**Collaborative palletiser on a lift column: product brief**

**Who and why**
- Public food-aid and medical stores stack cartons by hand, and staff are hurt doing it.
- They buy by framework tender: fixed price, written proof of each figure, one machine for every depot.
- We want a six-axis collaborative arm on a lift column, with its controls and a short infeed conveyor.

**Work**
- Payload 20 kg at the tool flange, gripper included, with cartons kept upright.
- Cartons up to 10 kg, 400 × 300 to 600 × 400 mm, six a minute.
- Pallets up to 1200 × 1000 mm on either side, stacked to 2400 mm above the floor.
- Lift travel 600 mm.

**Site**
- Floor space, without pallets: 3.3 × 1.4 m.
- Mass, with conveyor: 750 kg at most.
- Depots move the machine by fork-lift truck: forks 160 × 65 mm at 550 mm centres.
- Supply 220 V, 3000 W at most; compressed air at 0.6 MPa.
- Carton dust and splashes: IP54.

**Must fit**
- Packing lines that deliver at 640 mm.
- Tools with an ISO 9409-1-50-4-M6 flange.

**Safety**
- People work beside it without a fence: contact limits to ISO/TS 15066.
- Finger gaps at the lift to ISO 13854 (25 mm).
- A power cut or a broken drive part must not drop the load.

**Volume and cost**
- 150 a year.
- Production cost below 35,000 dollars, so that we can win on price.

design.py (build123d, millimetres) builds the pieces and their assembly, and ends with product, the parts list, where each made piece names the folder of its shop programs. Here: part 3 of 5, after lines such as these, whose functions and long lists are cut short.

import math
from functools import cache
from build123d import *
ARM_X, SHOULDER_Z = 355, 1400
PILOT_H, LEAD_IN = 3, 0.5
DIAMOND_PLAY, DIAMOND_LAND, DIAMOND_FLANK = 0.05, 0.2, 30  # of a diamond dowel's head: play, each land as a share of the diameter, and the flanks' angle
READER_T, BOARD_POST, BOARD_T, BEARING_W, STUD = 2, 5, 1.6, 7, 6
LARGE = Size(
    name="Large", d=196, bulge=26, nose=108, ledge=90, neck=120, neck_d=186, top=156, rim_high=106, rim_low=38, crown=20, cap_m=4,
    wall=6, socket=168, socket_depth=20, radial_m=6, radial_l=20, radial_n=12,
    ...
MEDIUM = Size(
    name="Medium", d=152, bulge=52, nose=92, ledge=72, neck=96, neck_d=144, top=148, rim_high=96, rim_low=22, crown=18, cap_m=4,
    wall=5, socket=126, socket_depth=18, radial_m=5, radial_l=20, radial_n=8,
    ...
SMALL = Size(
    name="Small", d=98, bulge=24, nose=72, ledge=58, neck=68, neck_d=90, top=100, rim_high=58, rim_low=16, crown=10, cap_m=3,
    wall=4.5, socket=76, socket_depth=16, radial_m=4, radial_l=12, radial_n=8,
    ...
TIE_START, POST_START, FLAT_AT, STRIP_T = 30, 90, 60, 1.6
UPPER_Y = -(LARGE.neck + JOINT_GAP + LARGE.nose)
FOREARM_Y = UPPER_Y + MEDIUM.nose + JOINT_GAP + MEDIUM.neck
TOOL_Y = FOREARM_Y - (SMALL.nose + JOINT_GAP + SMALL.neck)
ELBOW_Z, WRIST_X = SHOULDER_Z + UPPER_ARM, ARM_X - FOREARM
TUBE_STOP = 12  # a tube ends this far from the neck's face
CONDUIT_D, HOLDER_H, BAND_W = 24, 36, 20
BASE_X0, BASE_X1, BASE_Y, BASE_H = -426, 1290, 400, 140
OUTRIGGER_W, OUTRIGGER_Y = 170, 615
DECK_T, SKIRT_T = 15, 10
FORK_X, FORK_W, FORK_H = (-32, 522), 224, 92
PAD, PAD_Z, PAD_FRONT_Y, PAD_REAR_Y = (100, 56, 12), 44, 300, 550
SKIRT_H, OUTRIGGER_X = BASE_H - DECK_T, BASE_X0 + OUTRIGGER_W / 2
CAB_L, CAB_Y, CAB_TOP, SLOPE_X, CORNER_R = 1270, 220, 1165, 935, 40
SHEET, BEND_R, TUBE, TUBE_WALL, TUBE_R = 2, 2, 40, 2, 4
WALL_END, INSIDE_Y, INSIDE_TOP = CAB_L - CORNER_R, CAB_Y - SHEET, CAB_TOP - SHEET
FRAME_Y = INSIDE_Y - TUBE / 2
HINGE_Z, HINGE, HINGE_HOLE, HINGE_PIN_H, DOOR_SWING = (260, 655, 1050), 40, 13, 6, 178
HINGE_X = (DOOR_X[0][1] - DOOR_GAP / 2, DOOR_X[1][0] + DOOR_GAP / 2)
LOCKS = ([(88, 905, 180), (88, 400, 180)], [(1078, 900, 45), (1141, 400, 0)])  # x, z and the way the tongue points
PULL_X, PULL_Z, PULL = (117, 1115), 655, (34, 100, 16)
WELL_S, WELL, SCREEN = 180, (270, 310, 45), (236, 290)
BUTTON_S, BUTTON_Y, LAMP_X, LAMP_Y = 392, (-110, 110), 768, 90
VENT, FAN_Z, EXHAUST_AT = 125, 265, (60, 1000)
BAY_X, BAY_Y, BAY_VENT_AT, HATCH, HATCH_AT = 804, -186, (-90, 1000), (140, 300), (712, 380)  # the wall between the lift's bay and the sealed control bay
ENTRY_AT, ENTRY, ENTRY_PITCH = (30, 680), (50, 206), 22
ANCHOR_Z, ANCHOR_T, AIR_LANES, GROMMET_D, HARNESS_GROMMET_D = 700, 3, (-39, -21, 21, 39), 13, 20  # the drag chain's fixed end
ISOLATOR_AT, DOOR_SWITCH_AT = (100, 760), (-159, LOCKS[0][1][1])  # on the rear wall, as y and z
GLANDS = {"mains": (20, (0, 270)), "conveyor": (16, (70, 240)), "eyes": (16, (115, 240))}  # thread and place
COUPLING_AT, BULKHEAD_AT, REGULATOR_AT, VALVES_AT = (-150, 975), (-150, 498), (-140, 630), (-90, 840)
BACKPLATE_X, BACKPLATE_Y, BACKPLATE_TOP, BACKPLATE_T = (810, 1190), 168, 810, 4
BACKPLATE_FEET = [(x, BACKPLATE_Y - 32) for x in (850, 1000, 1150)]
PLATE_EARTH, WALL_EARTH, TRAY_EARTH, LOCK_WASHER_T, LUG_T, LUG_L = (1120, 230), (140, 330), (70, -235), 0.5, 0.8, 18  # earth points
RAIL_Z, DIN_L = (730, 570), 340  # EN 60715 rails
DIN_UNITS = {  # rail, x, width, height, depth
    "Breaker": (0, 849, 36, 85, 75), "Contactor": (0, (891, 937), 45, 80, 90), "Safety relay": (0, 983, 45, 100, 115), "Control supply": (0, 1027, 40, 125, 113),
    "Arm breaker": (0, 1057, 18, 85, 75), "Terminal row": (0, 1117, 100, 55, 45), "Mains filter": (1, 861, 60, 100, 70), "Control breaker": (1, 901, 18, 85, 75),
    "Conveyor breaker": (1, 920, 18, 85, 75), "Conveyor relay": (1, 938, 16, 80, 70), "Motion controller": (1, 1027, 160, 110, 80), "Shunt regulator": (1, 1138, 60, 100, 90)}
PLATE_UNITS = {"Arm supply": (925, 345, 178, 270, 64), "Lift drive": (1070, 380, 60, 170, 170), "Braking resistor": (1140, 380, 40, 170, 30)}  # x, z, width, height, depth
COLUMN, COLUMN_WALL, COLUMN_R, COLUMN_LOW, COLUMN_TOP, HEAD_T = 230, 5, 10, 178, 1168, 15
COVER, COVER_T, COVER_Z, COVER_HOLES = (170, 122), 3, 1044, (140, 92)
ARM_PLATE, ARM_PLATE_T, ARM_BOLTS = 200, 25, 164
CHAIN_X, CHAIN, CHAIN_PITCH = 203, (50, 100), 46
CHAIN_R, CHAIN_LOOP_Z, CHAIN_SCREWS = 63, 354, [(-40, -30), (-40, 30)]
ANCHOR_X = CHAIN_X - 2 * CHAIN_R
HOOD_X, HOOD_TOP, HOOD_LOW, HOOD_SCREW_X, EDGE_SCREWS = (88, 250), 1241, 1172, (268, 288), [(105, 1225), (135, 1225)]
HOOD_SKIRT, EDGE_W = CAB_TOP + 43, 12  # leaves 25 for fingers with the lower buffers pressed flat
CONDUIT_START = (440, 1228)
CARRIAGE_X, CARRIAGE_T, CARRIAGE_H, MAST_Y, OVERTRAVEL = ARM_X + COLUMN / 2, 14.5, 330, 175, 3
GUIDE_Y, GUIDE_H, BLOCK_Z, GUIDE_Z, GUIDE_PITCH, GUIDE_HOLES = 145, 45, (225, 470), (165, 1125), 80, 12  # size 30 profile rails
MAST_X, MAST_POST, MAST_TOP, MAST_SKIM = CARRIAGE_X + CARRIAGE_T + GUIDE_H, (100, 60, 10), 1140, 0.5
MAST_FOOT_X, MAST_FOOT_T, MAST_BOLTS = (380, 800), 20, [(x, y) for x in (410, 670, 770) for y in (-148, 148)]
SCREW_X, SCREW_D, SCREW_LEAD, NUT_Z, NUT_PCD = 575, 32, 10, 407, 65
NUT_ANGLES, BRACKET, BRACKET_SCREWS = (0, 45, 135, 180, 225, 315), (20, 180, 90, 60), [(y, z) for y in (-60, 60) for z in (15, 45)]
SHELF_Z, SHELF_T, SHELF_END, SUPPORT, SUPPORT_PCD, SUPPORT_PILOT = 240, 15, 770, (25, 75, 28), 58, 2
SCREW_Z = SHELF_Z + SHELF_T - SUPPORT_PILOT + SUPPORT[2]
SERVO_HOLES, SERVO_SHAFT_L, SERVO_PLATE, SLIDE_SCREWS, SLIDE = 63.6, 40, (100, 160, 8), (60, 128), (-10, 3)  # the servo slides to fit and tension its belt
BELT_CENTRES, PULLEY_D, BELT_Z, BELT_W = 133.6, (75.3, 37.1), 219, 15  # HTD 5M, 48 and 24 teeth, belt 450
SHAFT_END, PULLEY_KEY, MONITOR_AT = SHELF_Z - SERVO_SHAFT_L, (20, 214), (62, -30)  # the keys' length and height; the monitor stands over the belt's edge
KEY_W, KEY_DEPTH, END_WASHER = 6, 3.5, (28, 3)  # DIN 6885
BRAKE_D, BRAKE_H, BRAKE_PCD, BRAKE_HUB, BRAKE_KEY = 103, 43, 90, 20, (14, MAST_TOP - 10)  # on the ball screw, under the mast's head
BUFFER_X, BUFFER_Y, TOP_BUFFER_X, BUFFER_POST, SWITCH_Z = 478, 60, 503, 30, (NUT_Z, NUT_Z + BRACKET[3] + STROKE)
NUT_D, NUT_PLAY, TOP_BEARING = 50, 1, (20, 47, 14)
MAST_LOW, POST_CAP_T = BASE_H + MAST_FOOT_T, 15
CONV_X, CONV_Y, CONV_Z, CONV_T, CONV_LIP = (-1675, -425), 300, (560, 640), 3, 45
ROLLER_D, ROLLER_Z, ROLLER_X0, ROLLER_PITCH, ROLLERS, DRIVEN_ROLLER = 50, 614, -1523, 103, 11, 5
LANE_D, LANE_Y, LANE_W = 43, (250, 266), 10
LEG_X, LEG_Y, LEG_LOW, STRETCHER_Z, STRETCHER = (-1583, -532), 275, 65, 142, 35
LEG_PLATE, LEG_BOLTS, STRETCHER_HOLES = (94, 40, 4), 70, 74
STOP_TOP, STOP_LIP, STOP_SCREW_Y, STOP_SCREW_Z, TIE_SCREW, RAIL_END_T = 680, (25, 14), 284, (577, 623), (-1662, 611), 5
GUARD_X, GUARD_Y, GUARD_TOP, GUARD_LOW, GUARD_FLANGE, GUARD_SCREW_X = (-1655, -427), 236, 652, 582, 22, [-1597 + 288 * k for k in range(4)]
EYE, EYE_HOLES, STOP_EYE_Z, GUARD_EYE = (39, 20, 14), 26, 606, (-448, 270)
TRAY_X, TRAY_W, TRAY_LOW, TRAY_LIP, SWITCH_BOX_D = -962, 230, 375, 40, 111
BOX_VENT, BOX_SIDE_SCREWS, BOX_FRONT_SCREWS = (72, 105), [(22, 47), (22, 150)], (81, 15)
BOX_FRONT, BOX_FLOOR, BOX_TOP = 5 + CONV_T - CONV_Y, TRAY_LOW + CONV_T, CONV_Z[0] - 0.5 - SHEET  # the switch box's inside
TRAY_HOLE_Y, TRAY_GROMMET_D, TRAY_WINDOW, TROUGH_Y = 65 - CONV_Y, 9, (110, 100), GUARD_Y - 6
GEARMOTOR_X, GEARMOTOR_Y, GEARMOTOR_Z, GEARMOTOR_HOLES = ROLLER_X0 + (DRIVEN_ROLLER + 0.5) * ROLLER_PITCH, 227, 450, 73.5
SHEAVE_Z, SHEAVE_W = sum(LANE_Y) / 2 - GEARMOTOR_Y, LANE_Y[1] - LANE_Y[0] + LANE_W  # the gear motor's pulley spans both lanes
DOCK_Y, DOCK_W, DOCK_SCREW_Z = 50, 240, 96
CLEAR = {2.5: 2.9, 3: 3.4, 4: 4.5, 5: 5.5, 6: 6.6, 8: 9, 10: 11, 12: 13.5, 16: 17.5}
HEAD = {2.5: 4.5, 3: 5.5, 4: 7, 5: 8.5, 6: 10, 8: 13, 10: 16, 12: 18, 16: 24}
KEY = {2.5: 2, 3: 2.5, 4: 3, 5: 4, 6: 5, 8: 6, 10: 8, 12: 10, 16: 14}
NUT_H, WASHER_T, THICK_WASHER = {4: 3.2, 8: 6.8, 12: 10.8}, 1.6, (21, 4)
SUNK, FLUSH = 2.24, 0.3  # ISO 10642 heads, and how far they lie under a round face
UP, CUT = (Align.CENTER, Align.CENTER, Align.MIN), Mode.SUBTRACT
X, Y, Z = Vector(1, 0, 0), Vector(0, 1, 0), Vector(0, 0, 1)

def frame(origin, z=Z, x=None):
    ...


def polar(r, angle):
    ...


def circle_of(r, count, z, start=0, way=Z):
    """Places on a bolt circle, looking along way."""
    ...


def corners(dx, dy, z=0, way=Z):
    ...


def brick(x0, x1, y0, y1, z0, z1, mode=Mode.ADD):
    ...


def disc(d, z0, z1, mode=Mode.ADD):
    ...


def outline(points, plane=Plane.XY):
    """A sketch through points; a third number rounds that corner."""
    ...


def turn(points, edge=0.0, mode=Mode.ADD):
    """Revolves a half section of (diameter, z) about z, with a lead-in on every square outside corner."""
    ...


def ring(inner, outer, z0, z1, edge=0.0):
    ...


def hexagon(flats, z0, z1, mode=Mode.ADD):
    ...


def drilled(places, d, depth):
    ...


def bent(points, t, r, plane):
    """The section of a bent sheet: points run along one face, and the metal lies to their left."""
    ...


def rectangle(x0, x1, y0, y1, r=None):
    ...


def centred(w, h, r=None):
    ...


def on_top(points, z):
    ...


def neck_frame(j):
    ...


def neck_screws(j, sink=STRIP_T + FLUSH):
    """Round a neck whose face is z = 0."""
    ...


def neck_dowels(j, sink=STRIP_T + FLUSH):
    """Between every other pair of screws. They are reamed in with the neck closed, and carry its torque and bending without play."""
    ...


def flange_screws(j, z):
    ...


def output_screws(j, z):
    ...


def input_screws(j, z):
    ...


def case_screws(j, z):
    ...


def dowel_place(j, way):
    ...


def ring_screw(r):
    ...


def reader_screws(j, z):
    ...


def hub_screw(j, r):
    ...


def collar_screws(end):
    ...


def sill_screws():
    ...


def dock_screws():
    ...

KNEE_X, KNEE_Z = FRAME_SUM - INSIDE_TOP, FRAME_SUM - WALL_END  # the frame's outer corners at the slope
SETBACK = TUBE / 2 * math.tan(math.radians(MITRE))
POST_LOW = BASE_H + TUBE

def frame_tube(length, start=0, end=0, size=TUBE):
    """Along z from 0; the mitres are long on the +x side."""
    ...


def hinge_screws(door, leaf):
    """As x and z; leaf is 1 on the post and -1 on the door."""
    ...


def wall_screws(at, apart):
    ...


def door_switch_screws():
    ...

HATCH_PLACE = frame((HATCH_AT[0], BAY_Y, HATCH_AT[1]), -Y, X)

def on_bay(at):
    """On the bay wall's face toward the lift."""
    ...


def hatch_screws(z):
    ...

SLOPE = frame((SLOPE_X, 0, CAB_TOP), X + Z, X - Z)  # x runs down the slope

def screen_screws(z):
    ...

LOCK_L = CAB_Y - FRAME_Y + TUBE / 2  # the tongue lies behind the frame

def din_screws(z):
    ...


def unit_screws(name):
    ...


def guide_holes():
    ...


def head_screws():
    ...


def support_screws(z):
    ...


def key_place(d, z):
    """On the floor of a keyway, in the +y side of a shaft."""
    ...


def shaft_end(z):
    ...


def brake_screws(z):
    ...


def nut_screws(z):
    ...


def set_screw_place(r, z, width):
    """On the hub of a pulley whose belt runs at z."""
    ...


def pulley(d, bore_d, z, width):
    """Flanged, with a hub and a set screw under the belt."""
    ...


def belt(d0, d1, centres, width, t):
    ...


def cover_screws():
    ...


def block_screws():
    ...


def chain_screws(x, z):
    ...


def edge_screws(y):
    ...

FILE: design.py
def make_safety_edge():
    """Soft, and clipped on the hood's skirt; a finger under it stops the lift, which creeps over the last 30 mm."""
    y, x, end = (ARM_PLATE + SHEET) / 2, HOOD_X[0] + SHEET / 2, ARM_X - COLUMN / 2 - 2

    def course(width, z):
        half = [(end, y + width / 2), (x - width / 2, y + width / 2), (x - width / 2, -y - width / 2), (end, -y - width / 2)]
        return outline(half + [(end, width / 2 - y), (x + width / 2, width / 2 - y), (x + width / 2, y - width / 2), (end, y - width / 2)], Plane.XY.offset(z))

    with BuildPart() as edge:
        extrude(course(EDGE_W, HOOD_LOW), HOOD_SKIRT + 6 - HOOD_LOW)
        extrude(course(SHEET, HOOD_SKIRT), 6, mode=CUT)
    return edge.part


def make_edge_terminal():
    (x0, z), (x1, _) = EDGE_SCREWS
    with BuildPart() as block:
        brick(x0 - 8, x1 + 8, ARM_PLATE / 2 - 16, ARM_PLATE / 2, z - 8, z + 8)
        drilled(edge_screws(ARM_PLATE / 2), 4, 8)
    return block.part


def chain_run(length):
    """Straight links, hung by their end bracket from z = 0."""
    (depth, width), links = CHAIN, int(length / CHAIN_PITCH)
    brick(-55, -depth / 2 + 4, -width / 2, width / 2, -12, 0)
    for side in (-1, 1):
        y0, y1 = side * width / 2, side * (width / 2 - 5)
        brick(-depth / 2, depth / 2, y0, y1, -length, 0)
        for k in range(1, links):
            brick(9 - depth / 2, depth / 2 - 9, y0, y1, -k * CHAIN_PITCH - 36, -k * CHAIN_PITCH - 10, CUT)
    with Locations(*[(x * (depth / 2 - 2), 0, -k * CHAIN_PITCH) for x in (-1, 1) for k in range(2, links)]):
        Box(4, width, 14)
    drilled(chain_screws(0, 0), 5, 13)


def make_drag_chain():
    """The rising run, from the hood down to the loop."""
    with BuildPart() as chain:
        chain_run(HOOD_TOP - SHEET - CHAIN_LOOP_Z - OVERTRAVEL - 1)
    return chain.part


def make_drag_chain_loop():
    """The same chain from its anchor round the loop."""
    (depth, width), length = CHAIN, ANCHOR_Z - ANCHOR_T - CHAIN_LOOP_Z
    bend = Axis((CHAIN_R, 0, -length), -Y)
    with BuildPart() as chain:
        chain_run(length)
        for y in (-width / 2, width / 2 - 5):
            revolve(outline(rectangle(-depth / 2, depth / 2, y, y + 5), Plane.XY.offset(-length)), bend, 180)
        with Locations(*[Pos(bend.position) * Rot(0, angle, 0) * Pos(CHAIN_R + x * (depth / 2 - 2), 0, 0) for angle in range(30, 180, 40) for x in (-1, 1)]):
            Box(4, width, 14)
    return chain.part


def make_conduit_bracket():
    """Drawn in x and z about the holder."""
    low = COLUMN_TOP + 12 - CONDUIT_START[1]
    with BuildPart() as bracket:
        extrude(outline([(-62, low - 10, 3), (20, low - 10, 3), (20, 16, 5), (-20, 16, 5), (-20, low + 12, 5), (-62, low + 12, 3)]), 5)
        drilled(on_top([(-50, low), (-25, low)], 5), CLEAR[4], 6)
        drilled([Pos(0, 0, 5)], 5, 6)
    return bracket.part


# ================================================================ Conveyor
def roller_x(k):
    return ROLLER_X0 + k * ROLLER_PITCH


def leg_bolts(side, z, way=Z):
    return [frame((x + k * LEG_BOLTS / 2, side * LEG_Y, z), way) for x in LEG_X for k in (-1, 1)]


def tie_screw(side, y):
    return frame((TIE_SCREW[0], side * y, TIE_SCREW[1]), Y * side)


def side_rail(side, *section):
    extrude(bent(section[::side], CONV_T, CONV_T, Plane.YZ.offset(CONV_X[0])), CONV_X[1] - CONV_X[0])
    drilled([frame((roller_x(k), side * CONV_Y, ROLLER_Z), Y * side) for k in range(ROLLERS)], CLEAR[8], CONV_T + 1)
    drilled(leg_bolts(side, CONV_Z[0] + CONV_T), CLEAR[8], CONV_T + 1)
    drilled([tie_screw(side, CONV_Y)], CLEAR[6], CONV_T + 1)


def make_near_rail():
    with BuildPart() as rail:
        side_rail(-1, (CONV_LIP - CONV_Y, CONV_Z[0]), (-CONV_Y, CONV_Z[0]), (-CONV_Y, CONV_Z[1]))
    return rail.part


def guard_screws(z):
    return [Pos(x, CONV_Y + GUARD_FLANGE / 2 + 1, z) for x in GUARD_SCREW_X]


def make_far_rail():
    """A trough shuts the belts in from below, and a flange carries their guard."""
    low, top = CONV_Z[0], GUARD_TOP - SHEET - CONV_T
    with BuildPart() as rail:
        side_rail(1, (TROUGH_Y, ROLLER_Z - ROLLER_D / 2 - 2), (TROUGH_Y, low), (CONV_Y, low), (CONV_Y, top), (CONV_Y + GUARD_FLANGE, top))
        drilled(guard_screws(top + CONV_T), 4, CONV_T + 1)
        brick(GEARMOTOR_X - 80, GEARMOTOR_X + 80, LANE_Y[0] - 8, LANE_Y[1] + LANE_W, CONV_Z[0] - 1, CONV_Z[0] + CONV_T + 1, CUT)  # for the drive belts
    return rail.part


def make_rail_end():
    """Drawn in y and z, about the end stop's screws."""
    reach = CONV_Y - CONV_T - STOP_SCREW_Y
    with BuildPart() as end:
        extrude(outline(rectangle(-reach, reach, CONV_Z[0] + 2 * CONV_T + 1, CONV_Z[1] - 5)), RAIL_END_T)
        drilled(on_top([(0, z) for z in STOP_SCREW_Z], RAIL_END_T), 6, RAIL_END_T + 1)
    return end.part


# One eye looks up at the underside of the carton that stands at the stop, the other across at its side
EYE_PLACES = frame((CONV_X[1], 0, STOP_EYE_Z), -X, Y), Pos(*GUARD_EYE, GUARD_TOP)


def eye_screws(t, on=Pos()):
    """Behind a sheet of t."""
    return [on * frame((x * EYE_HOLES / 2, 0, -t), -Z) for x in (-1, 1)]


def stop_screws():
    return [frame((CONV_X[1] + CONV_T, side * STOP_SCREW_Y, z), X) for side in (-1, 1) for z in STOP_SCREW_Z]


def make_end_stop():
    """The carton stops on its web; the lip is folded away from it."""
    x, (lip, hem) = CONV_X[1], STOP_LIP
    with BuildPart() as stop:
        extrude(bent([(x + lip, STOP_TOP - hem), (x + lip, STOP_TOP), (x, STOP_TOP), (x, CONV_Z[0])], CONV_T, CONV_T, Plane.XZ), CONV_Y, both=True)
        drilled(eye_screws(CONV_T, EYE_PLACES[0]), CLEAR[4], CONV_T + 1)
        drilled(stop_screws(), CLEAR[6], CONV_T + 1)
    return stop.part


def make_end_tie():
    x, y, end, low = CONV_X[0] - CONV_T, CONV_Y - CONV_T, TIE_SCREW[0] + 12, CONV_Z[0] + 2 * CONV_T + 1
    with BuildPart() as tie:
        extrude(bent([(end, y), (x, y), (x, -y), (end, -y)], CONV_T, CONV_T, Plane.XY.offset(low)), CONV_Z[1] - 5 - low)
        drilled([tie_screw(side, y) for side in (-1, 1)], 6, CONV_T + 1)
    return tie.part


def make_photo_eye():
    """Its back lies on z = 0, and its window looks along -y."""
    length, width, height = EYE
    with BuildPart() as eye:
        extrude(outline(centred(length, width, 2)), height)
        brick(-8, 8, -width / 2, 0.5 - width / 2, 3, height - 3, CUT)
        drilled(eye_screws(0), 4, 10)
    return eye.part


def make_belt_guard():
    with BuildPart() as guard:
        extrude(bent([(CONV_Y + GUARD_FLANGE, GUARD_TOP), (GUARD_Y, GUARD_TOP), (GUARD_Y, GUARD_LOW)], SHEET, BEND_R, Plane.YZ.offset(GUARD_X[0])), GUARD_X[1] - GUARD_X[0])
        with BuildSketch(Plane.XZ.offset(-GUARD_Y)):
            with Locations(*[(roller_x(k), ROLLER_Z - 20) for k in range(ROLLERS)]):
                SlotCenterToCenter(40, ROLLER_D + 6, rotation=90)
        extrude(amount=3, both=True, mode=CUT)
        drilled(guard_screws(GUARD_TOP) + eye_screws(SHEET, EYE_PLACES[1]), CLEAR[4], 3)
    return guard.part


def make_guard_end():
    """Drawn in y and z."""
    with BuildPart() as end:
        extrude(outline(rectangle(GUARD_Y + SHEET, CONV_Y - 2 * CONV_T - 2, CONV_Z[0] + CONV_T + 3, GUARD_TOP - SHEET, 3)), SHEET)
    return end.part

def make_conveyor_leg():
    with BuildPart() as leg:
        frame_tube(CONV_Z[0] - LEG_PLATE[2] - LEG_LOW)
    return leg.part


def make_leg_plate():
    length, width, t = LEG_PLATE
    with BuildPart() as plate:
        extrude(outline(centred(length, width, 4)), -t)
        drilled(on_top([(-LEG_BOLTS / 2, 0), (LEG_BOLTS / 2, 0)], 0), CLEAR[8], t + 1)
    return plate.part


def make_long_stretcher():
    with BuildPart() as stretcher:
        frame_tube(LEG_X[1] - LEG_X[0] - TUBE, size=STRETCHER)
    return stretcher.part


def make_cross_stretcher():
    with BuildPart() as stretcher:
        frame_tube(2 * LEG_Y - TUBE, size=STRETCHER)
        drilled([frame((0, STRETCHER / 2, LEG_Y - TUBE / 2 + k * STRETCHER_HOLES / 2), Y) for k in (-1, 1)], CLEAR[8], STRETCHER + 1)
    return stretcher.part


def make_leg_insert():
    with BuildPart() as insert:
        extrude(outline(centred(TUBE, TUBE, TUBE_R)), -4)
        extrude(outline(centred(TUBE - 2 * TUBE_WALL, TUBE - 2 * TUBE_WALL, TUBE_R - TUBE_WALL)), 26)
        disc(12, -4, 26, CUT)
    return insert.part


def make_foot_stud():
    with BuildPart() as stud:
        disc(12, 26, LEG_LOW + 40)
        hexagon(19, 26, 38)
    return stud.part


def make_foot_pad():
    with BuildPart() as pad:
        turn([(0, 0), (84, 0), (84, 8), (50, 24), (24, 26), (0, 26)])
    return pad.part


def make_dock_bracket():
    top, x = STRETCHER_Z + STRETCHER / 2 + CONV_T, BASE_X0
    with BuildPart() as bracket:
        extrude(bent([(x, DOCK_SCREW_Z - 16), (x, top), (LEG_X[1] - 10, top)], CONV_T, CONV_T, Plane.XZ.offset(-DOCK_Y)), DOCK_W / 2, both=True)
        drilled([frame((x, y, z), X) for y, z in dock_screws()], CLEAR[8], CONV_T + 1)
    return bracket.part


def dial_screws():
    return [frame((0, -CONV_Y + 5, TRAY_LOW + 93 + z), -Y) for z in (-48, 48)]


TRAY_WINDOW_PLACE = frame((GEARMOTOR_X - TRAY_X, CONV_Y - 5, GEARMOTOR_Z), Y, X)


def belt_box_screws(z):
    return corners(TRAY_WINDOW[0] + 14, TRAY_WINDOW[1] - 10, z)


def make_belt_box_cover():
    """Opens the way to the gear motor's screws and belts."""
    with BuildPart() as cover:
        extrude(outline(centred(TRAY_WINDOW[0] + 30, TRAY_WINDOW[1] + 20, 4)), SHEET)
        drilled(belt_box_screws(SHEET), CLEAR[3], 3)
    return cover.part


def box_front_screws(y):
    return [frame((k * BOX_FRONT_SCREWS[0], y, TRAY_LOW + BOX_FRONT_SCREWS[1]), -Y) for k in (-1, 0, 1)]


def box_cover_screws(z):
    return on_top([(x, BOX_FRONT + SWITCH_BOX_D + 14) for x in (-80, 80)], z)


def make_drive_tray():
    y = CONV_Y - 5
    with BuildPart() as hanger:
        extrude(bent([(-y, CONV_Z[0]), (-y, TRAY_LOW), (y, TRAY_LOW), (y, CONV_Z[0])], CONV_T, CONV_T, Plane.YZ), TRAY_W / 2, both=True)
        brick(-26, 26, -y - 1, -y + 4, TRAY_LOW + 52, TRAY_LOW + 134, CUT)
        with Locations(TRAY_WINDOW_PLACE):
            Box(*TRAY_WINDOW, 4 * CONV_T, mode=CUT)
        drilled(dial_screws() + [TRAY_WINDOW_PLACE * p for p in belt_box_screws(0)], 3, CONV_T + 1)
        drilled(box_front_screws(-y), CLEAR[4], CONV_T + 1)
        drilled([*box_cover_screws(BOX_FLOOR), Pos(*TRAY_EARTH, BOX_FLOOR)], 4, CONV_T + 1)
        drilled([Pos(0, TRAY_HOLE_Y, BOX_FLOOR)], TRAY_GROMMET_D, CONV_T + 1)
    return hanger.part


def make_switch_box_side():
    """Runs on as a lip along the tray's floor."""
    end, lip, top = GEARMOTOR_Y - BOX_FRONT, TRAY_LIP - CONV_T, BOX_TOP - BOX_FLOOR
    with BuildPart() as side:
        extrude(outline([(CONV_T, 0), (end, 0), (end, lip), (SWITCH_BOX_D, lip, 3), (SWITCH_BOX_D, top), (0, top), (0, CONV_T)]), CONV_T)
        vents = [(0, 0)] + [polar(r, 360 * k / n) for r, n in ((10, 6), (20, 12), (30, 18)) for k in range(n)]
        drilled(on_top([(BOX_VENT[0] + x, BOX_VENT[1] + y) for x, y in vents], CONV_T), 6.5, CONV_T + 1)
        drilled(on_top(BOX_SIDE_SCREWS, CONV_T), CLEAR[4], CONV_T + 1)
    return side.part


def make_box_filter():
    (x, low), (_, high) = BOX_SIDE_SCREWS
    with BuildPart() as holder:
        extrude(outline(rectangle(x - 8, SWITCH_BOX_D - 3, low - 8, high + 8, 3)), 6)
        drilled([Pos(*BOX_VENT, 6)], 68, 7)
        drilled(on_top(BOX_SIDE_SCREWS, 6), 4, 7)
    return holder.part


def make_box_mat():
    with BuildPart() as mat:
        with Locations((*BOX_VENT, 0)):
            disc(68, 0, 6)
    return mat.part


BOX_GLAND = frame((60, BOX_FRONT + SWITCH_BOX_D, 500), Y)


def make_switch_box_cover():
    """The lid and back of the switch box, on foam tape; it sheds what drips through the rollers."""
    back, top, front = BOX_FRONT + SWITCH_BOX_D, BOX_TOP + SHEET, BOX_FRONT + 0.5
    with BuildPart() as cover:
        extrude(bent([(back + 25, BOX_FLOOR + SHEET), (back, BOX_FLOOR + SHEET), (back, top), (front, top)], SHEET, BEND_R, Plane.YZ), TRAY_W / 2 - CONV_T - 0.5, both=True)
        brick(-TRAY_W / 2, TRAY_W / 2, front, back - 3 * SHEET - BEND_R, BOX_TOP, top)
        drilled([BOX_GLAND], GLANDS["conveyor"][0] + 0.5, 3)
        drilled(box_cover_screws(BOX_FLOOR + SHEET), CLEAR[4], 3)
    return cover.part


def make_box_terminals():
    apart, up = BOX_FRONT_SCREWS
    with BuildPart() as strip:
        brick(-apart - 12, apart + 12, BOX_FRONT, BOX_FRONT + 18, TRAY_LOW + up - 8, TRAY_LOW + up + 12)
        drilled(box_front_screws(BOX_FRONT), 4, 9)
    return strip.part


def make_speed_controller():
    with BuildPart() as controller:
        extrude(outline(centred(62, 108, 3)), 4)
        brick(-25, 25, -40, 40, -85, 0)
        brick(-7, 7, -38, -18, 4, 9)
        disc(6, 4, 16)
        drilled(on_top([(0, -48), (0, 48)], 4), CLEAR[3], 5)
    return controller.part


def make_speed_dial():
    with BuildPart() as dial:
        turn([(6, 4.5), (26, 4.5), (24, 20), (0, 20), (0, 16), (6, 16)])
    return dial.part


def make_gearmotor_plate():
    x = GEARMOTOR_X - TRAY_X
    with BuildPart() as plate:
        extrude(outline(rectangle(x - TRAY_W / 2, x + TRAY_W / 2, TRAY_LOW + CONV_T - GEARMOTOR_Z, CONV_Z[0] - GEARMOTOR_Z)), 5)
        drilled([Pos(0, 0, 5)], ROLLER_D + 10, 6)  # the motor comes out with its pulley
        drilled(corners(GEARMOTOR_HOLES, GEARMOTOR_HOLES, 5), CLEAR[6], 6)
    return plate.part


def make_belt_box_side():
    """Drawn in y and z."""
    y0, y1, low = GEARMOTOR_Y + 5, CONV_Y - 5 - CONV_T, TRAY_LOW + CONV_T
    with BuildPart() as side:
        extrude(outline([(y0, low), (y1 - CONV_T, low), (y1, low + CONV_T), (y1, CONV_Z[0]), (y0, CONV_Z[0])]), CONV_T)
    return side.part


def make_gearmotor_case():
    with BuildPart() as case:
        extrude(outline(centred(90, 90, 6)), -65)
        disc(88, -200, -65)
        turn([(0, 1), (15.1, 1), (15.1, -10), (30.2, -10), (30.2, -40), (0, -40)], mode=CUT)
        drilled(corners(GEARMOTOR_HOLES, GEARMOTOR_HOLES), 6, 14)
    return case.part


def make_gearmotor_shaft():
    with BuildPart() as shaft:
        turn([(0, 38), (15, 38), (15, -10.1), (30, -10.1), (30, -39.9), (0, -39.9)])
        brick(6.5, 9, -8, 8, 6, 39, CUT)
    return shaft.part


def make_gearmotor_pulley():
    with BuildPart() as wheel:
        pulley(ROLLER_D, 15, SHEAVE_Z, SHEAVE_W)
    return wheel.part


def make_roller_axle():
    y = CONV_Y - CONV_T
    with BuildPart() as axle:
        turn([(0, -y), (12, -y), (12, 14 - y), (20, 14 - y), (20, 24 - y), (12, 24 - y), (12, y - 24), (20, y - 24), (20, y - 14), (12, y - 14), (12, y), (0, y)])
        drilled([Pos(0, 0, y), frame((0, 0, -y), -Z)], 8, 16)
    return axle.part


def make_roller():
    y, head = CONV_Y - CONV_T - 14, GUARD_Y + 6
    inner = CONV_Y - CONV_T - 24.1
    with BuildPart() as roller:
        turn([(ROLLER_D, -y), (ROLLER_D, head), (LANE_D, head), (LANE_D, y), (20.1, y), (20.1, inner), (12.5, inner), (12.5, head - 4), (ROLLER_D - 3, head - 4),
              (ROLLER_D - 3, 20 - y), (12.5, 20 - y), (12.5, -inner), (20.1, -inner), (20.1, -y)])
    return roller.part


def make_roller_belt():
    with BuildPart() as band:
        belt(LANE_D, LANE_D, ROLLER_PITCH, LANE_W, 2)
    return band.part


def make_drive_belt():
    with BuildPart() as band:
        belt(ROLLER_D, LANE_D, math.hypot(ROLLER_PITCH / 2, ROLLER_Z - GEARMOTOR_Z), LANE_W, 2)
    return band.part


# ================================================================ Standard parts
def make_cap_screw(m, length):
    with BuildPart() as screw:
        turn([(0, -length), (m, -length), (m, 0), (HEAD[m], 0), (HEAD[m], m), (0, m)])
        hexagon(KEY[m], 0.45 * m, m, CUT)
    return screw.part


def make_sunk_screw(m, length):
    with BuildPart() as screw:
        turn([(0, -length), (m, -length), (m, (1 - SUNK) * m / 2), (SUNK * m, 0), (0, 0)])
        hexagon(0.62 * m, -0.44 * m, 0, CUT)
    return screw.part


def make_button_screw(m, length):
    d = min(1.9 * m, 14)
    with BuildPart() as screw:
        turn([(0, -length), (m, -length), (m, 0), (d, 0), (d, 0.08 * m), (0.9 * d, 0.22 * m), (0.75 * m, 0.55 * m), (0, 0.55 * m)])
        hexagon(0.6 * m, 0.2 * m, m, CUT)
    return screw.part


def make_set_screw(m, length):
    with BuildPart() as screw:
        turn([(0, -length), (0.76 * m, -length), (m, 0.12 * m - length), (m, 0), (0, 0)])
        hexagon(m / 2, -0.5 * m, 0, CUT)
    return screw.part


def make_hex_screw(m, length):
    with BuildPart() as screw:
        disc(m, -length, 0)
        hexagon(HEAD[m], 0, 2 * m / 3)
    return screw.part


def make_dowel(d, length):
    with BuildPart() as pin:
        turn([(0, 0), (d, 0), (d, length), (0, length)], 0.4)
    return pin.part


def make_pull_dowel(j):
    d, length = j.dowel + 0.01, 2.5 * j.dowel  # m6, tight in its reamed hole
    with BuildPart() as pin:
        turn([(0, -length), (d, -length), (d, 0), (0, 0)], 0.4)
        drilled([Pos()], j.dowel / 2 + 1, j.dowel)
    return pin.part


def make_diamond_dowel(j):
    """Pressed into a hub up to its head, with its lands across the hub's radius. The head slides into the reducer's hole and only clocks the hub, which the pilot centres."""
    shank, head, land = j.shank + 0.01, j.dowel - DIAMOND_PLAY, DIAMOND_LAND * j.dowel  # the shank is tight in its reamed hole
    slope = math.tan(math.radians(DIAMOND_FLANK))
    tip = math.sqrt(head ** 2 - land ** 2) / 2 + land / 2 / slope
    with BuildPart() as pin:
        turn([(0, -j.shank_l), (shank, -j.shank_l), (shank, 0), (head, 0), (head, j.diamond_l), (0, j.diamond_l)], LEAD_IN)
        with BuildSketch() as flanks:
            Circle(j.dowel)
            Polygon((tip * slope, 0), (0, tip), (-tip * slope, 0), (0, -tip), align=None, mode=CUT)
        extrude(flanks.sketch, j.diamond_l, mode=CUT)
    return pin.part


def make_nut(m):
    with BuildPart() as nut:
        hexagon(HEAD[m], 0, NUT_H[m])
        disc(m, 0, m, CUT)
    return nut.part


def make_washer(m):
    with BuildPart() as washer:
        ring(m + 0.4, 2 * m, 0, WASHER_T)
    return washer.part


def make_thick_washer(m, d, t):
    with BuildPart() as washer:
        ring(m + 0.4, d, 0, t)
    return washer.part


# ================================================================ Where every copy goes, on which body, and in what order
# Every screw in the arm, the gripper and the two drives, and in the locks' tongues, is set with medium thread locker.
# Those of the caps go in dry, as it cracks PC-ABS.
COPIES, BODIES, JOINS, ORDER = {}, {"frame": []}, [], []
SCREWS = {"Cap screw": "ISO4762", "Sunk screw": "ISO10642", "Button screw": "ISO7380", "Set screw": "ISO4026", "Hex screw": "ISO4017"}


def place(piece, body, where):
    COPIES.setdefault(piece, []).append(where)
    name = f"{piece}-{len(COPIES[piece])}"
    BODIES.setdefault(body, []).append(name)
    return name


def move(steps, names, way, travel, **more):
    steps.append({"put": names, "from": [round(v, 4) for v in Vector(way).normalized()], "travel": travel, **more} if steps else {"put": names})


def toward(where, way):
    return (where * Pos(way)).position - where.position


def put(steps, piece, body, where, way=Z, travel=120, **more):
    """One copy, which comes from way in its own coordinates."""
    name = place(piece, body, where)
    move(steps, [name], toward(where, way), travel, **more)
    return name


def put_unit(steps, parts, where, way=Z, travel=120):
    """The parts of one bought unit, as (piece, body)."""
    names = [place(piece, body, where) for piece, body in parts]
    move(steps, names, toward(where, way), travel)
    return names


def put_all(steps, piece, body, places, travel):
    ways = {}
    for where in places:
        ways.setdefault(tuple(round(v, 4) + 0.0 for v in toward(where, Z)), []).append(place(piece, body, where))
    for way, names in ways.items():
        move(steps, names, way, travel)
    return [name for names in ways.values() for name in names]


def screws(steps, kind, m, length, body, places, on=Pos()):
    return put_all(steps, f"{kind} screw M{m}x{length}", body, [on * p for p in places], length + 4)


def by_way_of(steps, *legs):
    """Gives the last step its whole way in, from its place outward."""
    steps[-1] = {"put": steps[-1]["put"], "path": [list(leg) for leg in legs]}


def group(steps, name, inner, way=Z, travel=200):
    steps.append({"group": name, "steps": inner})
    steps.append({"put": ["@" + name], "from": [round(v, 4) for v in way], "travel": travel})


def join(how, first, *others):
    JOINS.extend([first, other, how] for other in others)
    return first


def bush(steps, body, where, d, length, host):
    join("glue", put(steps, f"Cable bush {d}x{length}", body, where, Z, length + 4), host)


def grommet(steps, body, where, d, t, host):
    join("snap", put(steps, f"Grommet {d}x{t}", body, where, Z, 10), host)


def on_washers(steps, body, places, length, on=Pos(), thick=False):
    put_all(steps, "Thick washer" if thick else "Washer M8", body, [on * p for p in places], 10)
    screws(steps, "Cap", 8, length, body, [p * Pos(0, 0, THICK_WASHER[1] if thick else WASHER_T) for p in places], on)


def earth_point(steps, where, stud=False):
    """A lug on a lock washer, at a spot that the paint leaves bare; a stud comes through the sheet from behind."""
    if stud:
        screws(steps, "Button", 4, 8, "frame", [frame((0, 0, -SHEET), -Z)], where)
    put(steps, "Earth lock washer", "frame", where, Z, 20)
    put(steps, "Earth lug", "frame", where * Pos(0, 0, LOCK_WASHER_T), Z, 20)
    put(steps, "Nut M4" if stud else "Button screw M4x6", "frame", where * Pos(0, 0, LOCK_WASHER_T + LUG_T), Z, 20)


def side_view(y):
    """For what is drawn in x and z; its thickness runs toward the door side."""
    return frame((0, y, 0), -Y, X)


def end_view(x, y=0):
    """For what is drawn in y and z; its thickness runs toward +x."""
    return frame((x, y, 0), X, Y)


def lay_base():
    steps = []
    deck = put(steps, "Deck", "frame", Pos(0, 0, SKIRT_H))
    rear = join("weld", put(steps, "Rear skirt", "frame", end_view(BASE_X0), -Y), deck)  # MAG fillets, stitched
    skirts = [join("weld", put(steps, "Side skirt", "frame", side_view(y), -Y), deck) for y in (SKIRT_T - BASE_Y, BASE_Y)]
    ribs = [join("weld", put(steps, "Base rib", "frame", end_view(x), -Y), deck, *skirts) for x in [BASE_X1 - SKIRT_T] + [x + k for x in FORK_X for k in (-SKIRT_T, FORK_W)]]
    for side in (-1, 1):
        cheek = join("weld", put(steps, "Outrigger cheek", "frame", end_view(BASE_X0 + OUTRIGGER_W - SKIRT_T, -OUTRIGGER_Y if side < 0 else BASE_Y - SKIRT_T), -Y), deck)
        end = join("weld", put(steps, "Outrigger end", "frame", frame((OUTRIGGER_X, side * (OUTRIGGER_Y - SKIRT_T), 0), Y * side, X * -side), -Y), deck, rear, cheek)
        for host, at, way in ((end, (OUTRIGGER_X, side * OUTRIGGER_Y), Y * side), (ribs[0], (BASE_X1, side * PAD_FRONT_Y), X), (rear, (BASE_X0, side * PAD_REAR_Y), -X)):
            join("weld", put(steps, "Lug pad", "frame", frame((*at, PAD_Z), way)), host)
    ORDER.extend([{"group": "base", "steps": steps}, {"put": ["@base"]}])


def lay_lift():
    mast, axis, motor = [], Pos(SCREW_X, 0, 0), Pos(SCREW_X + BELT_CENTRES, 0, 0)
    foot = put(mast, "Mast foot", "frame", Pos(0, 0, BASE_H))
    post_x = MAST_X - MAST_SKIM + MAST_POST[0] / 2
    posts = [join("weld", put(mast, "Mast post", "frame", Pos(post_x, side * GUIDE_Y, MAST_LOW)), foot) for side in (-1, 1)]
    join("weld", put(mast, "Drive shelf", "frame", axis * Pos(0, 0, SHELF_Z), X, 200), *posts)
    for side, post in zip((-1, 1), posts):
        join("weld", put(mast, "Post cap", "frame", Pos(post_x, side * GUIDE_Y, MAST_TOP - POST_CAP_T)), post)
    for side in (-1, 1):
        rail = frame((MAST_X, side * GUIDE_Y, sum(GUIDE_Z) / 2), -X, Z)
        put(mast, "Guide rail", "frame", rail, Z, 250)
        screws(mast, "Cap", 8, 25, "frame", [frame((MAST_X - 14, side * GUIDE_Y, z), -X) for z in guide_holes()])
        for z in BLOCK_Z:
            put(mast, "Guide block", "column", rail * Pos(z - sum(GUIDE_Z) / 2, 0, 0), X, MAST_TOP + 60 - z)
    group(ORDER, "mast", mast)
    screws(ORDER, "Cap", 12, 35, "frame", on_top(MAST_BOLTS, MAST_LOW))
    put_all(ORDER, "Lower buffer", "frame", on_top([(BUFFER_X, -BUFFER_Y), (BUFFER_X, BUFFER_Y)], MAST_LOW), 30)
    for z in SWITCH_Z:
        where = frame((MAST_X, GUIDE_Y - MAST_POST[1] / 2, z), -Y, X)
        put(ORDER, "Limit switch", "frame", where, Z, 30)
        screws(ORDER, "Cap", 4, 14, "frame", on_top([(20, 0), (45, 0)], 6), where)

    drive, shelf, top = [], Pos(0, 0, SHELF_Z + SHELF_T - SUPPORT_PILOT), axis * Pos(0, 0, MAST_TOP)
    flat = axis * Rot(0, 0, 180)
    spindle = place("Ball screw", "lift screw", flat * Pos(0, 0, SCREW_Z))
    move(drive, [spindle, place("Ball nut", "column", axis * Pos(0, 0, NUT_Z))], Z, 0)
    put(drive, "Nut bracket", "column", axis * Pos(0, 0, NUT_Z), Z, 750)
    screws(drive, "Cap", 8, 30, "column", nut_screws(NUT_Z - 12), axis)
    join("press", put_unit(drive, [("Screw support races", "lift screw"), ("Screw support", "frame")], axis * shelf, -Z)[0], spindle)
    put(drive, "Screw lock nut", "lift screw", axis * shelf, -Z, 60)
    group(ORDER, "ball screw", drive, Z, 1000)
    for screw in support_screws(SUPPORT[2]):
        screws(ORDER, "Cap", 6, 40, "frame", [screw], axis * shelf)
        by_way_of(ORDER, Z * 50, X * math.copysign(300, screw.position.X))
    join("press", put(ORDER, f"Parallel key {BRAKE_KEY[0]}", "lift screw", flat * key_place(20, BRAKE_KEY[1]), Z, 20), spindle)
    move(ORDER, [place("Screw brake", "frame", top), place("Screw brake disc", "lift screw", flat * Pos(0, 0, MAST_TOP))], Z, 120)
    put(ORDER, "Mast head", "frame", top)
    screws(ORDER, "Button", 8, 25, "frame", head_screws(), top)
    join("press", put_unit(ORDER, [("Top bearing inner", "lift screw"), ("Top bearing outer", "frame")], top, Z, 30)[0], spindle)
    join("snap", put(ORDER, "Top circlip", "lift screw", top * Pos(0, 0, TOP_BEARING[2]), Z, 10), spindle)
    screws(ORDER, "Cap", 5, 55, "frame", brake_screws(-BRAKE_H), top)
    for piece, z in (("Buffer post", MAST_TOP), ("Upper buffer", MAST_TOP - BUFFER_POST)):
        put(ORDER, piece, "frame", frame((TOP_BUFFER_X, 0, z), -Z), Z, 30)
    put(ORDER, "Belt monitor", "frame", axis * Pos(*MONITOR_AT, SHELF_Z + SHELF_T))
    by_way_of(ORDER, Z * 30, X * 300)
    slide = motor * Pos(0, 0, SHELF_Z)
    put(ORDER, "Servo plate", "frame", slide, X, 200)
    on_washers(ORDER, "frame", corners(*SLIDE_SCREWS, SHELF_T), 30, slide, True)
    shaft = put_unit(ORDER, [("Servo case", "frame"), ("Servo shaft", "lift motor")], slide)[1]
    screws(ORDER, "Cap", 6, 18, "frame", corners(SERVO_HOLES, SERVO_HOLES, 10), slide)
    for piece, body, where, d, host in (("Screw pulley", "lift screw", flat, 20, spindle), ("Servo pulley", "lift motor", motor, 19, shaft)):
        join("press", put(ORDER, f"Parallel key {PULLEY_KEY[0]}", body, where * key_place(d, PULLEY_KEY[1]), Z, 20), host)
        put(ORDER, piece, body, where)
        by_way_of(ORDER, Z * -34, X * 260)
        screws(ORDER, "Set", 5, 8, body, [set_screw_place(d / 2 + 8, BELT_Z, BELT_W)], where)
    for body, where in (("lift screw", axis), ("lift motor", motor)):
        put(ORDER, "End washer", body, where * shaft_end(SHAFT_END)[0], Z, 10)
        screws(ORDER, "Hex", 6, 16, body, shaft_end(SHAFT_END - END_WASHER[1]), where)
    ORDER.append({"put": [place("Lift belt", "frame", axis * Pos(0, 0, BELT_Z))], "in_place": "wound"})  # endless: slipped on from below with the servo slid in

    column, foot_place = [], Pos(ARM_X, 0, COLUMN_LOW)
    tube = put(column, "Column", "column", foot_place)
    join("weld", put(column, "Column head", "column", Pos(ARM_X, 0, COLUMN_TOP - HEAD_T)), tube)
    join("weld", put(column, "Carriage plate", "column", end_view(CARRIAGE_X)), tube)
    group(ORDER, "column", column, -X)
    on_washers(ORDER, "column", [frame((CARRIAGE_X, y, z), -X) for y, z in block_screws()], 25)
    screws(ORDER, "Cap", 10, 30, "column", [frame((CARRIAGE_X + CARRIAGE_T + BRACKET[0], y, NUT_Z + z), X) for y, z in BRACKET_SCREWS])
    put(ORDER, "Column cover", "column", frame((ARM_X, -COLUMN / 2, COVER_Z), -Y, X))
    screws(ORDER, "Sunk", 4, 10, "column", [p * Pos(0, 0, COVER_T) for p in cover_screws()], foot_place)


PANEL = side_view(BACKPLATE_Y)


def lay_electrics():
    face = PANEL * Pos(0, 0, BACKPLATE_T)
    put(ORDER, "Backplate", "frame", PANEL, Y)
    screws(ORDER, "Cap", 8, 16, "frame", on_top(BACKPLATE_FEET, BASE_H + BACKPLATE_T))
    earth_point(ORDER, face * Pos(*PLATE_EARTH))
    rails = [put(ORDER, "DIN rail", "frame", face * Pos(sum(BACKPLATE_X) / 2, z, 0)) for z in RAIL_Z]
    screws(ORDER, "Button", 4, 6, "frame", on_top([p for z in RAIL_Z for p in din_screws(z)], 1), face)
    for name, (rail, xs, *_) in DIN_UNITS.items():
        for x in xs if isinstance(xs, tuple) else [xs]:
            join("snap", put(ORDER, name, "frame", face * Pos(x, RAIL_Z[rail], 0)), rails[rail])
    for name, (x, z, *_) in PLATE_UNITS.items():
        put(ORDER, name, "frame", face * Pos(x, z, 0))
        screws(ORDER, "Button", 4, 6, "frame", on_top(unit_screws(name), 2), face)


def on_rear(at, inside=False):
    return frame((SHEET, *at), X, Y) if inside else frame((0, *at), -X, -Y)


def panel_fit(steps, parts, where, d, body="frame", nut_travel=70):
    """Through its hole from outside, and its nut from behind."""
    names = put_unit(steps, [(piece, body) if isinstance(piece, str) else piece for piece in parts], where)
    put(steps, f"Panel nut M{d}", body, where * Pos(0, 0, -SHEET - 4), -Z, nut_travel)
    return names


GLAND_PIECES = {20: "Cable gland", 16: "Cable gland M16"}
DOORS, DOOR_STOPS = ("Lift door", "Control door"), {}  # a door folds back onto the other until its hinges' screw heads meet


def lay_cabinet():
    steps, sides, top_z = [], {}, INSIDE_TOP - TUBE / 2
    front_x, knee = WALL_END - TUBE / 2, KNEE_X - SETBACK
    crosses = [put(steps, "Cross rail", "frame", frame((SHEET + TUBE / 2, TUBE / 2 - FRAME_Y, top_z), Y))]
    for side in (-1, 1):  # MAG welds on the frame; the sheets are plug welded to it, and their corners TIG welded and ground
        y = side * FRAME_Y
        rail = join("weld", put(steps, "Top rail", "frame", frame((SHEET, y, top_z), X, Z), X), crosses[0])
        rear = join("weld", put(steps, "Rear post", "frame", Pos(SHEET + TUBE / 2, y, POST_LOW), -Z), rail)
        slope = join("weld", put(steps, "Slope rail", "frame", frame((knee, y, top_z), X - Z, X + Z)), rail)
        front = join("weld", put(steps, "Front post", "frame", Pos(front_x, y, POST_LOW), -Z), slope)
        sill = join("weld", put(steps, "Sill", "frame", frame((SHEET, y, BASE_H + TUBE / 2), X, Z), -X), rear, front)
        sides[side] = [rail, rear, front, sill]
        if side < 0:
            bay = join("weld", put(steps, "Bay wall", "frame", Pos(), Y, 2 * CAB_Y), rail, sill)
    join("weld", put(steps, "Cross rail", "frame", frame((knee - TUBE, TUBE / 2 - FRAME_Y, top_z), Y, X), X, 20), sides[-1][0], sides[1][0])
    join("weld", put(steps, "Hinge bar", "frame", side_view(6 - INSIDE_Y)), sides[-1][0], sides[-1][3])
    join("weld", bay, sides[1][3])
    for p in hatch_screws(0):
        join("weld", put(steps, "Weld nut", "frame", HATCH_PLACE * p, -Z, 10), bay)
    walls = [join("weld", put(steps, "Door wall", "frame", side_view(-INSIDE_Y)), sides[-1][0], sides[-1][3]),
             join("weld", put(steps, "Plain wall", "frame", side_view(CAB_Y), -Z), sides[1][0], sides[1][3])]
    rear = join("weld", put(steps, "Rear wall", "frame", end_view(0), -Z), *walls)
    anchor = join("weld", put(steps, "Chain anchor", "frame", Pos(0, 0, ANCHOR_Z), X), rear)
    front = join("weld", put(steps, "Front wall", "frame", Pos(), X), *walls)
    lid, well = [], SLOPE * Pos(WELL_S, 0, -SHEET - WELL[2])
    roof = join("weld", put(lid, "Roof", "frame", Pos()), rear, front, *walls)
    join("weld", put(lid, "Screen well", "frame", well, -Z), roof)
    join("glue", put(lid, "Roof wiper", "frame", Pos(0, 0, INSIDE_TOP), -Z), roof)
    group(steps, "roof", lid)

    put(steps, "Touchscreen", "frame", well * Pos(0, 0, SHEET))
    screws(steps, "Button", 4, 8, "frame", screen_screws(0), well)
    panel_fit(steps, ["Stop button body", "Stop button head"], SLOPE * Pos(BUTTON_S, 0, 0), 22, nut_travel=54)
    for y in BUTTON_Y:
        panel_fit(steps, ["Push button"], SLOPE * Pos(BUTTON_S, y, 0), 22, nut_travel=40)
    for y in (-LAMP_Y, LAMP_Y):
        join("glue", *panel_fit(steps, ["Lamp base", "Lamp dome"], Pos(LAMP_X, y, CAB_TOP), 22))  # sealed by its maker
    isolator = panel_fit(steps, ["Isolator body", "Isolator knob"], on_rear(ISOLATOR_AT), 22)[0]
    join("press", put(steps, "Isolator shroud", "frame", on_rear(ISOLATOR_AT), -Z, 40), isolator)
    for piece, m, at in [(GLAND_PIECES[m], m, at) for m, at in GLANDS.values()] + [("Air coupling", 20, COUPLING_AT), ("Air bulkhead", 20, BULKHEAD_AT)]:
        panel_fit(steps, [piece], on_rear(at), m)
    put(steps, "Door switch", "frame", on_rear(DOOR_SWITCH_AT, True))
    screws(steps, "Button", 4, 8, "frame", [on_rear(at) for at in door_switch_screws()])
    put_unit(steps, [("Air regulator", "frame"), ("Regulator knob", "frame")], on_rear(REGULATOR_AT))
    screws(steps, "Button", 5, 10, "frame", [on_rear(at, True) for at in wall_screws(REGULATOR_AT, 26)])
    put(steps, "Valve block", "frame", on_rear(VALVES_AT, True))
    screws(steps, "Button", 5, 10, "frame", [on_rear(at) for at in wall_screws(VALVES_AT, 90)])
    join("snap", put_unit(steps, [("Fan grille", "frame"), ("Fan mat", "frame"), ("Fan", "frame")], frame((CAB_L, 0, FAN_Z), X, Y))[0], front)
    for where, wall in ((frame((BAY_X + SHEET, *BAY_VENT_AT), X, Y), bay), (on_rear(EXHAUST_AT), rear)):  # the inner one opens toward the control door
        join("snap", put_unit(steps, [("Vent grille", "frame"), ("Vent mat", "frame")], where, Z, 40)[0], wall)
    join("snap", put(steps, "Cable entry", "frame", on_bay(ENTRY_AT)), bay)
    for y in (0, *AIR_LANES):
        grommet(steps, "frame", Pos(ANCHOR_X, y, ANCHOR_Z), GROMMET_D if y else HARNESS_GROMMET_D, ANCHOR_T, anchor)
    earth_point(steps, on_rear(WALL_EARTH, True), stud=True)
    skin = side_view(-CAB_Y)
    seals = [place(name + " seal", "frame", skin) for name in DOORS]
    group(ORDER, "cabinet", steps, Z, 1100)
    put_all(ORDER, "Thick washer", "frame", on_top(sill_screws(), BASE_H + TUBE_WALL), 10)
    by_way_of(ORDER, Z * 300, Y * -700)
    screws(ORDER, "Cap", 8, 20, "frame", on_top(sill_screws(), BASE_H + TUBE_WALL + THICK_WASHER[1]))
    by_way_of(ORDER, Z * 300, Y * -700)
    put(ORDER, "Bay hatch", "frame", HATCH_PLACE)
    screws(ORDER, "Button", 4, 8, "frame", hatch_screws(SHEET), HATCH_PLACE)
    for seal in seals:  # bent to go in through the opening
        move(ORDER, [join("glue", seal, walls[0])], Y, 4)


def lay_doors():
    skin = side_view(-CAB_Y)
    for door in (1, 0):
        body, leaf = DOORS[door].lower(), []
        panel = put(leaf, DOORS[door], body, skin)
        join("snap", put(leaf, "Door pull", body, skin * Pos(PULL_X[door], PULL_Z, 0)), panel)
        for k, (x, z, angle) in enumerate(LOCKS[door]):
            where, lock = skin * Pos(x, z, 0) * Rot(0, 0, angle), f"lock {2 * door + k + 1}"
            panel_fit(leaf, [("Lock case", body), ("Lock plug", lock)], where, 22, body)
        for z in HINGE_Z:
            put_unit(leaf, [("Hinge post leaf", "frame"), ("Hinge door leaf", body)], skin * Pos(HINGE_X[door], z, 0) * Rot(0, 0, 180 * door))
        heads = screws(leaf, "Button", 4, 10, body, on_top(hinge_screws(door, -1), 4), skin)
        put_all(leaf, "Nut M4", body, [skin * frame((x, z, -SHEET), -Z) for x, z in hinge_screws(door, -1)], 30)
        for k, (x, z, angle) in enumerate(LOCKS[door]):
            where, lock = skin * Pos(x, z, -LOCK_L) * Rot(0, 0, angle), f"lock {2 * door + k + 1}"
            put(leaf, "Lock tongue", lock, where, -Z, 20)
            screws(leaf, "Button", 5, 10, lock, [frame((0, 0, -3), -Z)], where)
        group(ORDER, body, leaf)  # its tongues are hooked behind the frame, and its hinge side is swung in
        by_way_of(ORDER, X * (34, -46)[door], Y * -400)
        upper, lower = (Vector(x, LOCK_L - CAB_Y, z) + Vector(polar(38, angle)[0], 0, polar(38, angle)[1]) for x, z, angle in LOCKS[door])
        ORDER[-1]["turn"] = {"at": list(lower), "axis": list((upper - lower).normalized()), "angle": (-3, 3)[door]}
        DOOR_STOPS[body] = [heads[0], screws(ORDER, "Button", 4, 12, "frame", on_top(hinge_screws(door, 1), 4), skin)[0]]


class Joint:
    """A joint in its place: the link that holds its housing, the link on its output, and its range from the pose as drawn."""

    def __init__(self, name, size, at, axis, neck, housed, driven, turns):
        vars(self).update(name=name, size=size, place=frame(at, axis, neck), housed=housed, driven=driven, turns=turns, rotor=name + " rotor", copies={})

J1, J2, J3, J4, J5, J6 = JOINTS = (
    Joint("J1", LARGE, (ARM_X, 0, SHOULDER_Z), Z, -Y, "shoulder", "column", (-180, 180)),
    Joint("J2", LARGE, (ARM_X, UPPER_Y, SHOULDER_Z), -Y, Z, "upper arm", "shoulder", (-180, 180)),
    Joint("J3", MEDIUM, (ARM_X, UPPER_Y, ELBOW_Z), -Y, -Z, "upper arm", "elbow", (-250, 70)),
    Joint("J4", MEDIUM, (ARM_X, FOREARM_Y, ELBOW_Z), X, -Y, "elbow", "forearm", (-180, 180)),
    Joint("J5", SMALL, (WRIST_X, FOREARM_Y, ELBOW_Z), Y, X, "forearm", "wrist", (-180, 180)),
    Joint("J6", SMALL, (WRIST_X, TOOL_Y, ELBOW_Z), Z, Y, "wrist", "tool", (-360, 360)))
LINKS = ("column", "shoulder", "upper arm", "elbow", "forearm", "wrist", "tool")


def lay_joint(joint, carrier=None):
    """Builds the cartridge, slides it into its housing from the nose, and screws on what the output carries, the encoder's head and the board."""
    j, here, fixed, out, rotor = joint.size, joint.place, joint.housed, joint.driven, joint.rotor
    core, head, hub, steps, got = [], [], [], [], joint.copies

    def fit(steps, piece, body, z=0.0, way=Z, travel=150, turned=0):
        got[piece] = put(steps, f"{j.name} {piece}", body, here * Pos(0, 0, z) * Rot(0, 0, turned), way, travel)
        return got[piece]

    def unit(parts, z=0.0, steps=core, way=Z):
        got.update(zip(parts, put_unit(steps, [(f"{j.name} {piece}", body) for piece, body in parts.items()], here * Pos(0, 0, z), way)))

    unit({"reducer case": fixed, "reducer output": out, "wave generator": rotor})
    fit(core, "motor case", fixed)
    screws(core, "Cap", j.back_m, j.back_l, fixed, case_screws(j, j.floor), here)
    unit({"stator": fixed, "windings": fixed})
    join("glue", got["stator"], got["motor case"])
    shaft = fit(core, "rotor shaft", rotor, turned=FLAT_AT)
    screws(core, "Cap", j.in_m, j.in_l, rotor, input_screws(j, j.stack_top + 2), here)
    join("glue", fit(core, "rotor", rotor), shaft)
    unit({"inner race": rotor, "outer race": fixed}, j.bearing_z)
    join("press", got["inner race"], shaft)
    fit(core, "wave washer", fixed, j.bearing_z + BEARING_W)
    fit(core, "end plate", fixed)
    screws(core, "Cap", j.tie_m, j.tie_l, fixed, circle_of(j.tie_r, 3, j.plate_top, TIE_START), here)
    brake = here * Pos(0, 0, j.plate_top)
    move(core, [place(f"{j.name} brake magnet", fixed, brake), place(f"{j.name} brake disc", rotor, brake * Rot(0, 0, FLAT_AT))], toward(here, Z), 120)
    screws(core, "Cap", j.brake_m, j.brake_l, fixed, circle_of(j.brake_r, 3, j.brake_top), here)
    fit(core, "motor encoder ring", rotor, j.brake_top + 1, turned=FLAT_AT)
    put(core, "Set screw M3x4", rotor, here * Pos(0, 0, j.brake_top + 1) * Rot(0, 0, FLAT_AT) * ring_screw(j.brake_seat / 2 - j.flat + 4), Z, 20)
    put_all(core, f"{j.name} reader post", fixed, [here * p for p in circle_of(j.post_r, 3, j.plate_top, POST_START)], 20)

    fit(head, "encoder plate", fixed)
    unit({"inner race": out, "outer race": fixed}, j.head_bearing_z, head, -Z)
    join("glue", got["outer race"], got["encoder plate"])
    join("glue", fit(head, "encoder hub", out, way=-Z), got["inner race"])
    join("glue", fit(head, "output encoder ring", out, j.reader_z + READER_T + 1, -Z), got["encoder hub"])
    fit(head, "encoder reader", fixed, way=-Z)
    screws(head, "Cap", 2.5, 6, fixed, reader_screws(j, j.reader_z), here)

    fit(steps, "housing", fixed)
    group(steps, joint.name + " cartridge", core, toward(here, -Z), 230)
    screws(steps, "Cap", j.flange_m, j.flange_l, fixed, flange_screws(j, j.seat - j.flange_t), here)
    join("press", fit(steps, "joint seal", fixed, -j.nose, -Z, 30), got["housing"])
    got["hub"] = put(hub, carrier or f"{j.name} output hub", out, here)
    join("press", put(hub, f"{j.name} diamond dowel", out, here * dowel_place(j, Z), Z, 30), got["hub"])  # by a keyed punch, with the bare hub on the anvil
    join("glue", fit(hub, "output tube", out, j.tube_low), got["hub"])
    group(steps, joint.name + " hub", hub, toward(here, -Z), 230)
    screws(steps, "Cap", j.out_m, j.out_l, out, output_screws(j, j.output - j.hub_t), here)
    group(steps, joint.name + " encoder", head, toward(here, Z), 100)
    screws(steps, "Set", 3, 4, out, [hub_screw(j, j.tube_d / 2 + 4)], here)
    join("glue", fit(steps, "gap pad", fixed, j.head_top), got["encoder plate"])
    put_all(steps, f"{j.name} board post", fixed, [here * p for p in circle_of(j.post_r, 3, j.head_top, POST_START)], 20)
    fit(steps, "drive board", fixed, j.board_z)
    screws(steps, "Cap", j.post_m, j.board_l, fixed, circle_of(j.post_r, 3, j.board_z + BOARD_T, POST_START), here)
    return steps


def close_neck(joint, neck=None):
    """The neck of the joint's housing, or another on what its output carries."""
    j, body, host = joint.size, joint.driven if neck else joint.housed, joint.copies["hub" if neck else "housing"]
    neck = neck or joint.place * neck_frame(j)
    screws(ORDER, "Sunk", j.radial_m, j.radial_l, body, neck_screws(j), neck)
    join("press", host, *put_all(ORDER, f"{j.name} pull dowel", body, [neck * p for p in neck_dowels(j)], 30))
    ORDER.append({"put": [join("glue", place(f"{j.name} neck strip", body, neck), host)], "in_place": "wound"})


def holder(steps, body, where):
    put(steps, "Conduit holder", body, where)
    screws(steps, "Cap", 5, 12, body, [Pos(0, 0, 6)], where)
    return body, where * Pos(0, 0, HOLDER_H)


def lay_link(name, body, ends, band_piece, bands):
    """A tube with its bands between two bonded ends, each (piece, sizes, place)."""
    steps, holders = [], []
    tube = put(steps, name, body, ends[0][2] * Pos(0, 0, TUBE_STOP))
    for where, way in zip(bands, (Z, -Z)):
        join("clamp", put(steps, band_piece, body, where, way, 200), tube)
        holders.append(holder(steps, body, where * frame((ends[0][1]["tube"][0] / 2 + 14, 0, 0), X, Z)))
    for piece, end, where in ends:
        join("glue", put(steps, piece, body, where, -Z), tube)  # structural epoxy
        screws(steps, "Sunk", end["m"], end["screw"], body, collar_screws(end), where)
    return steps, holders
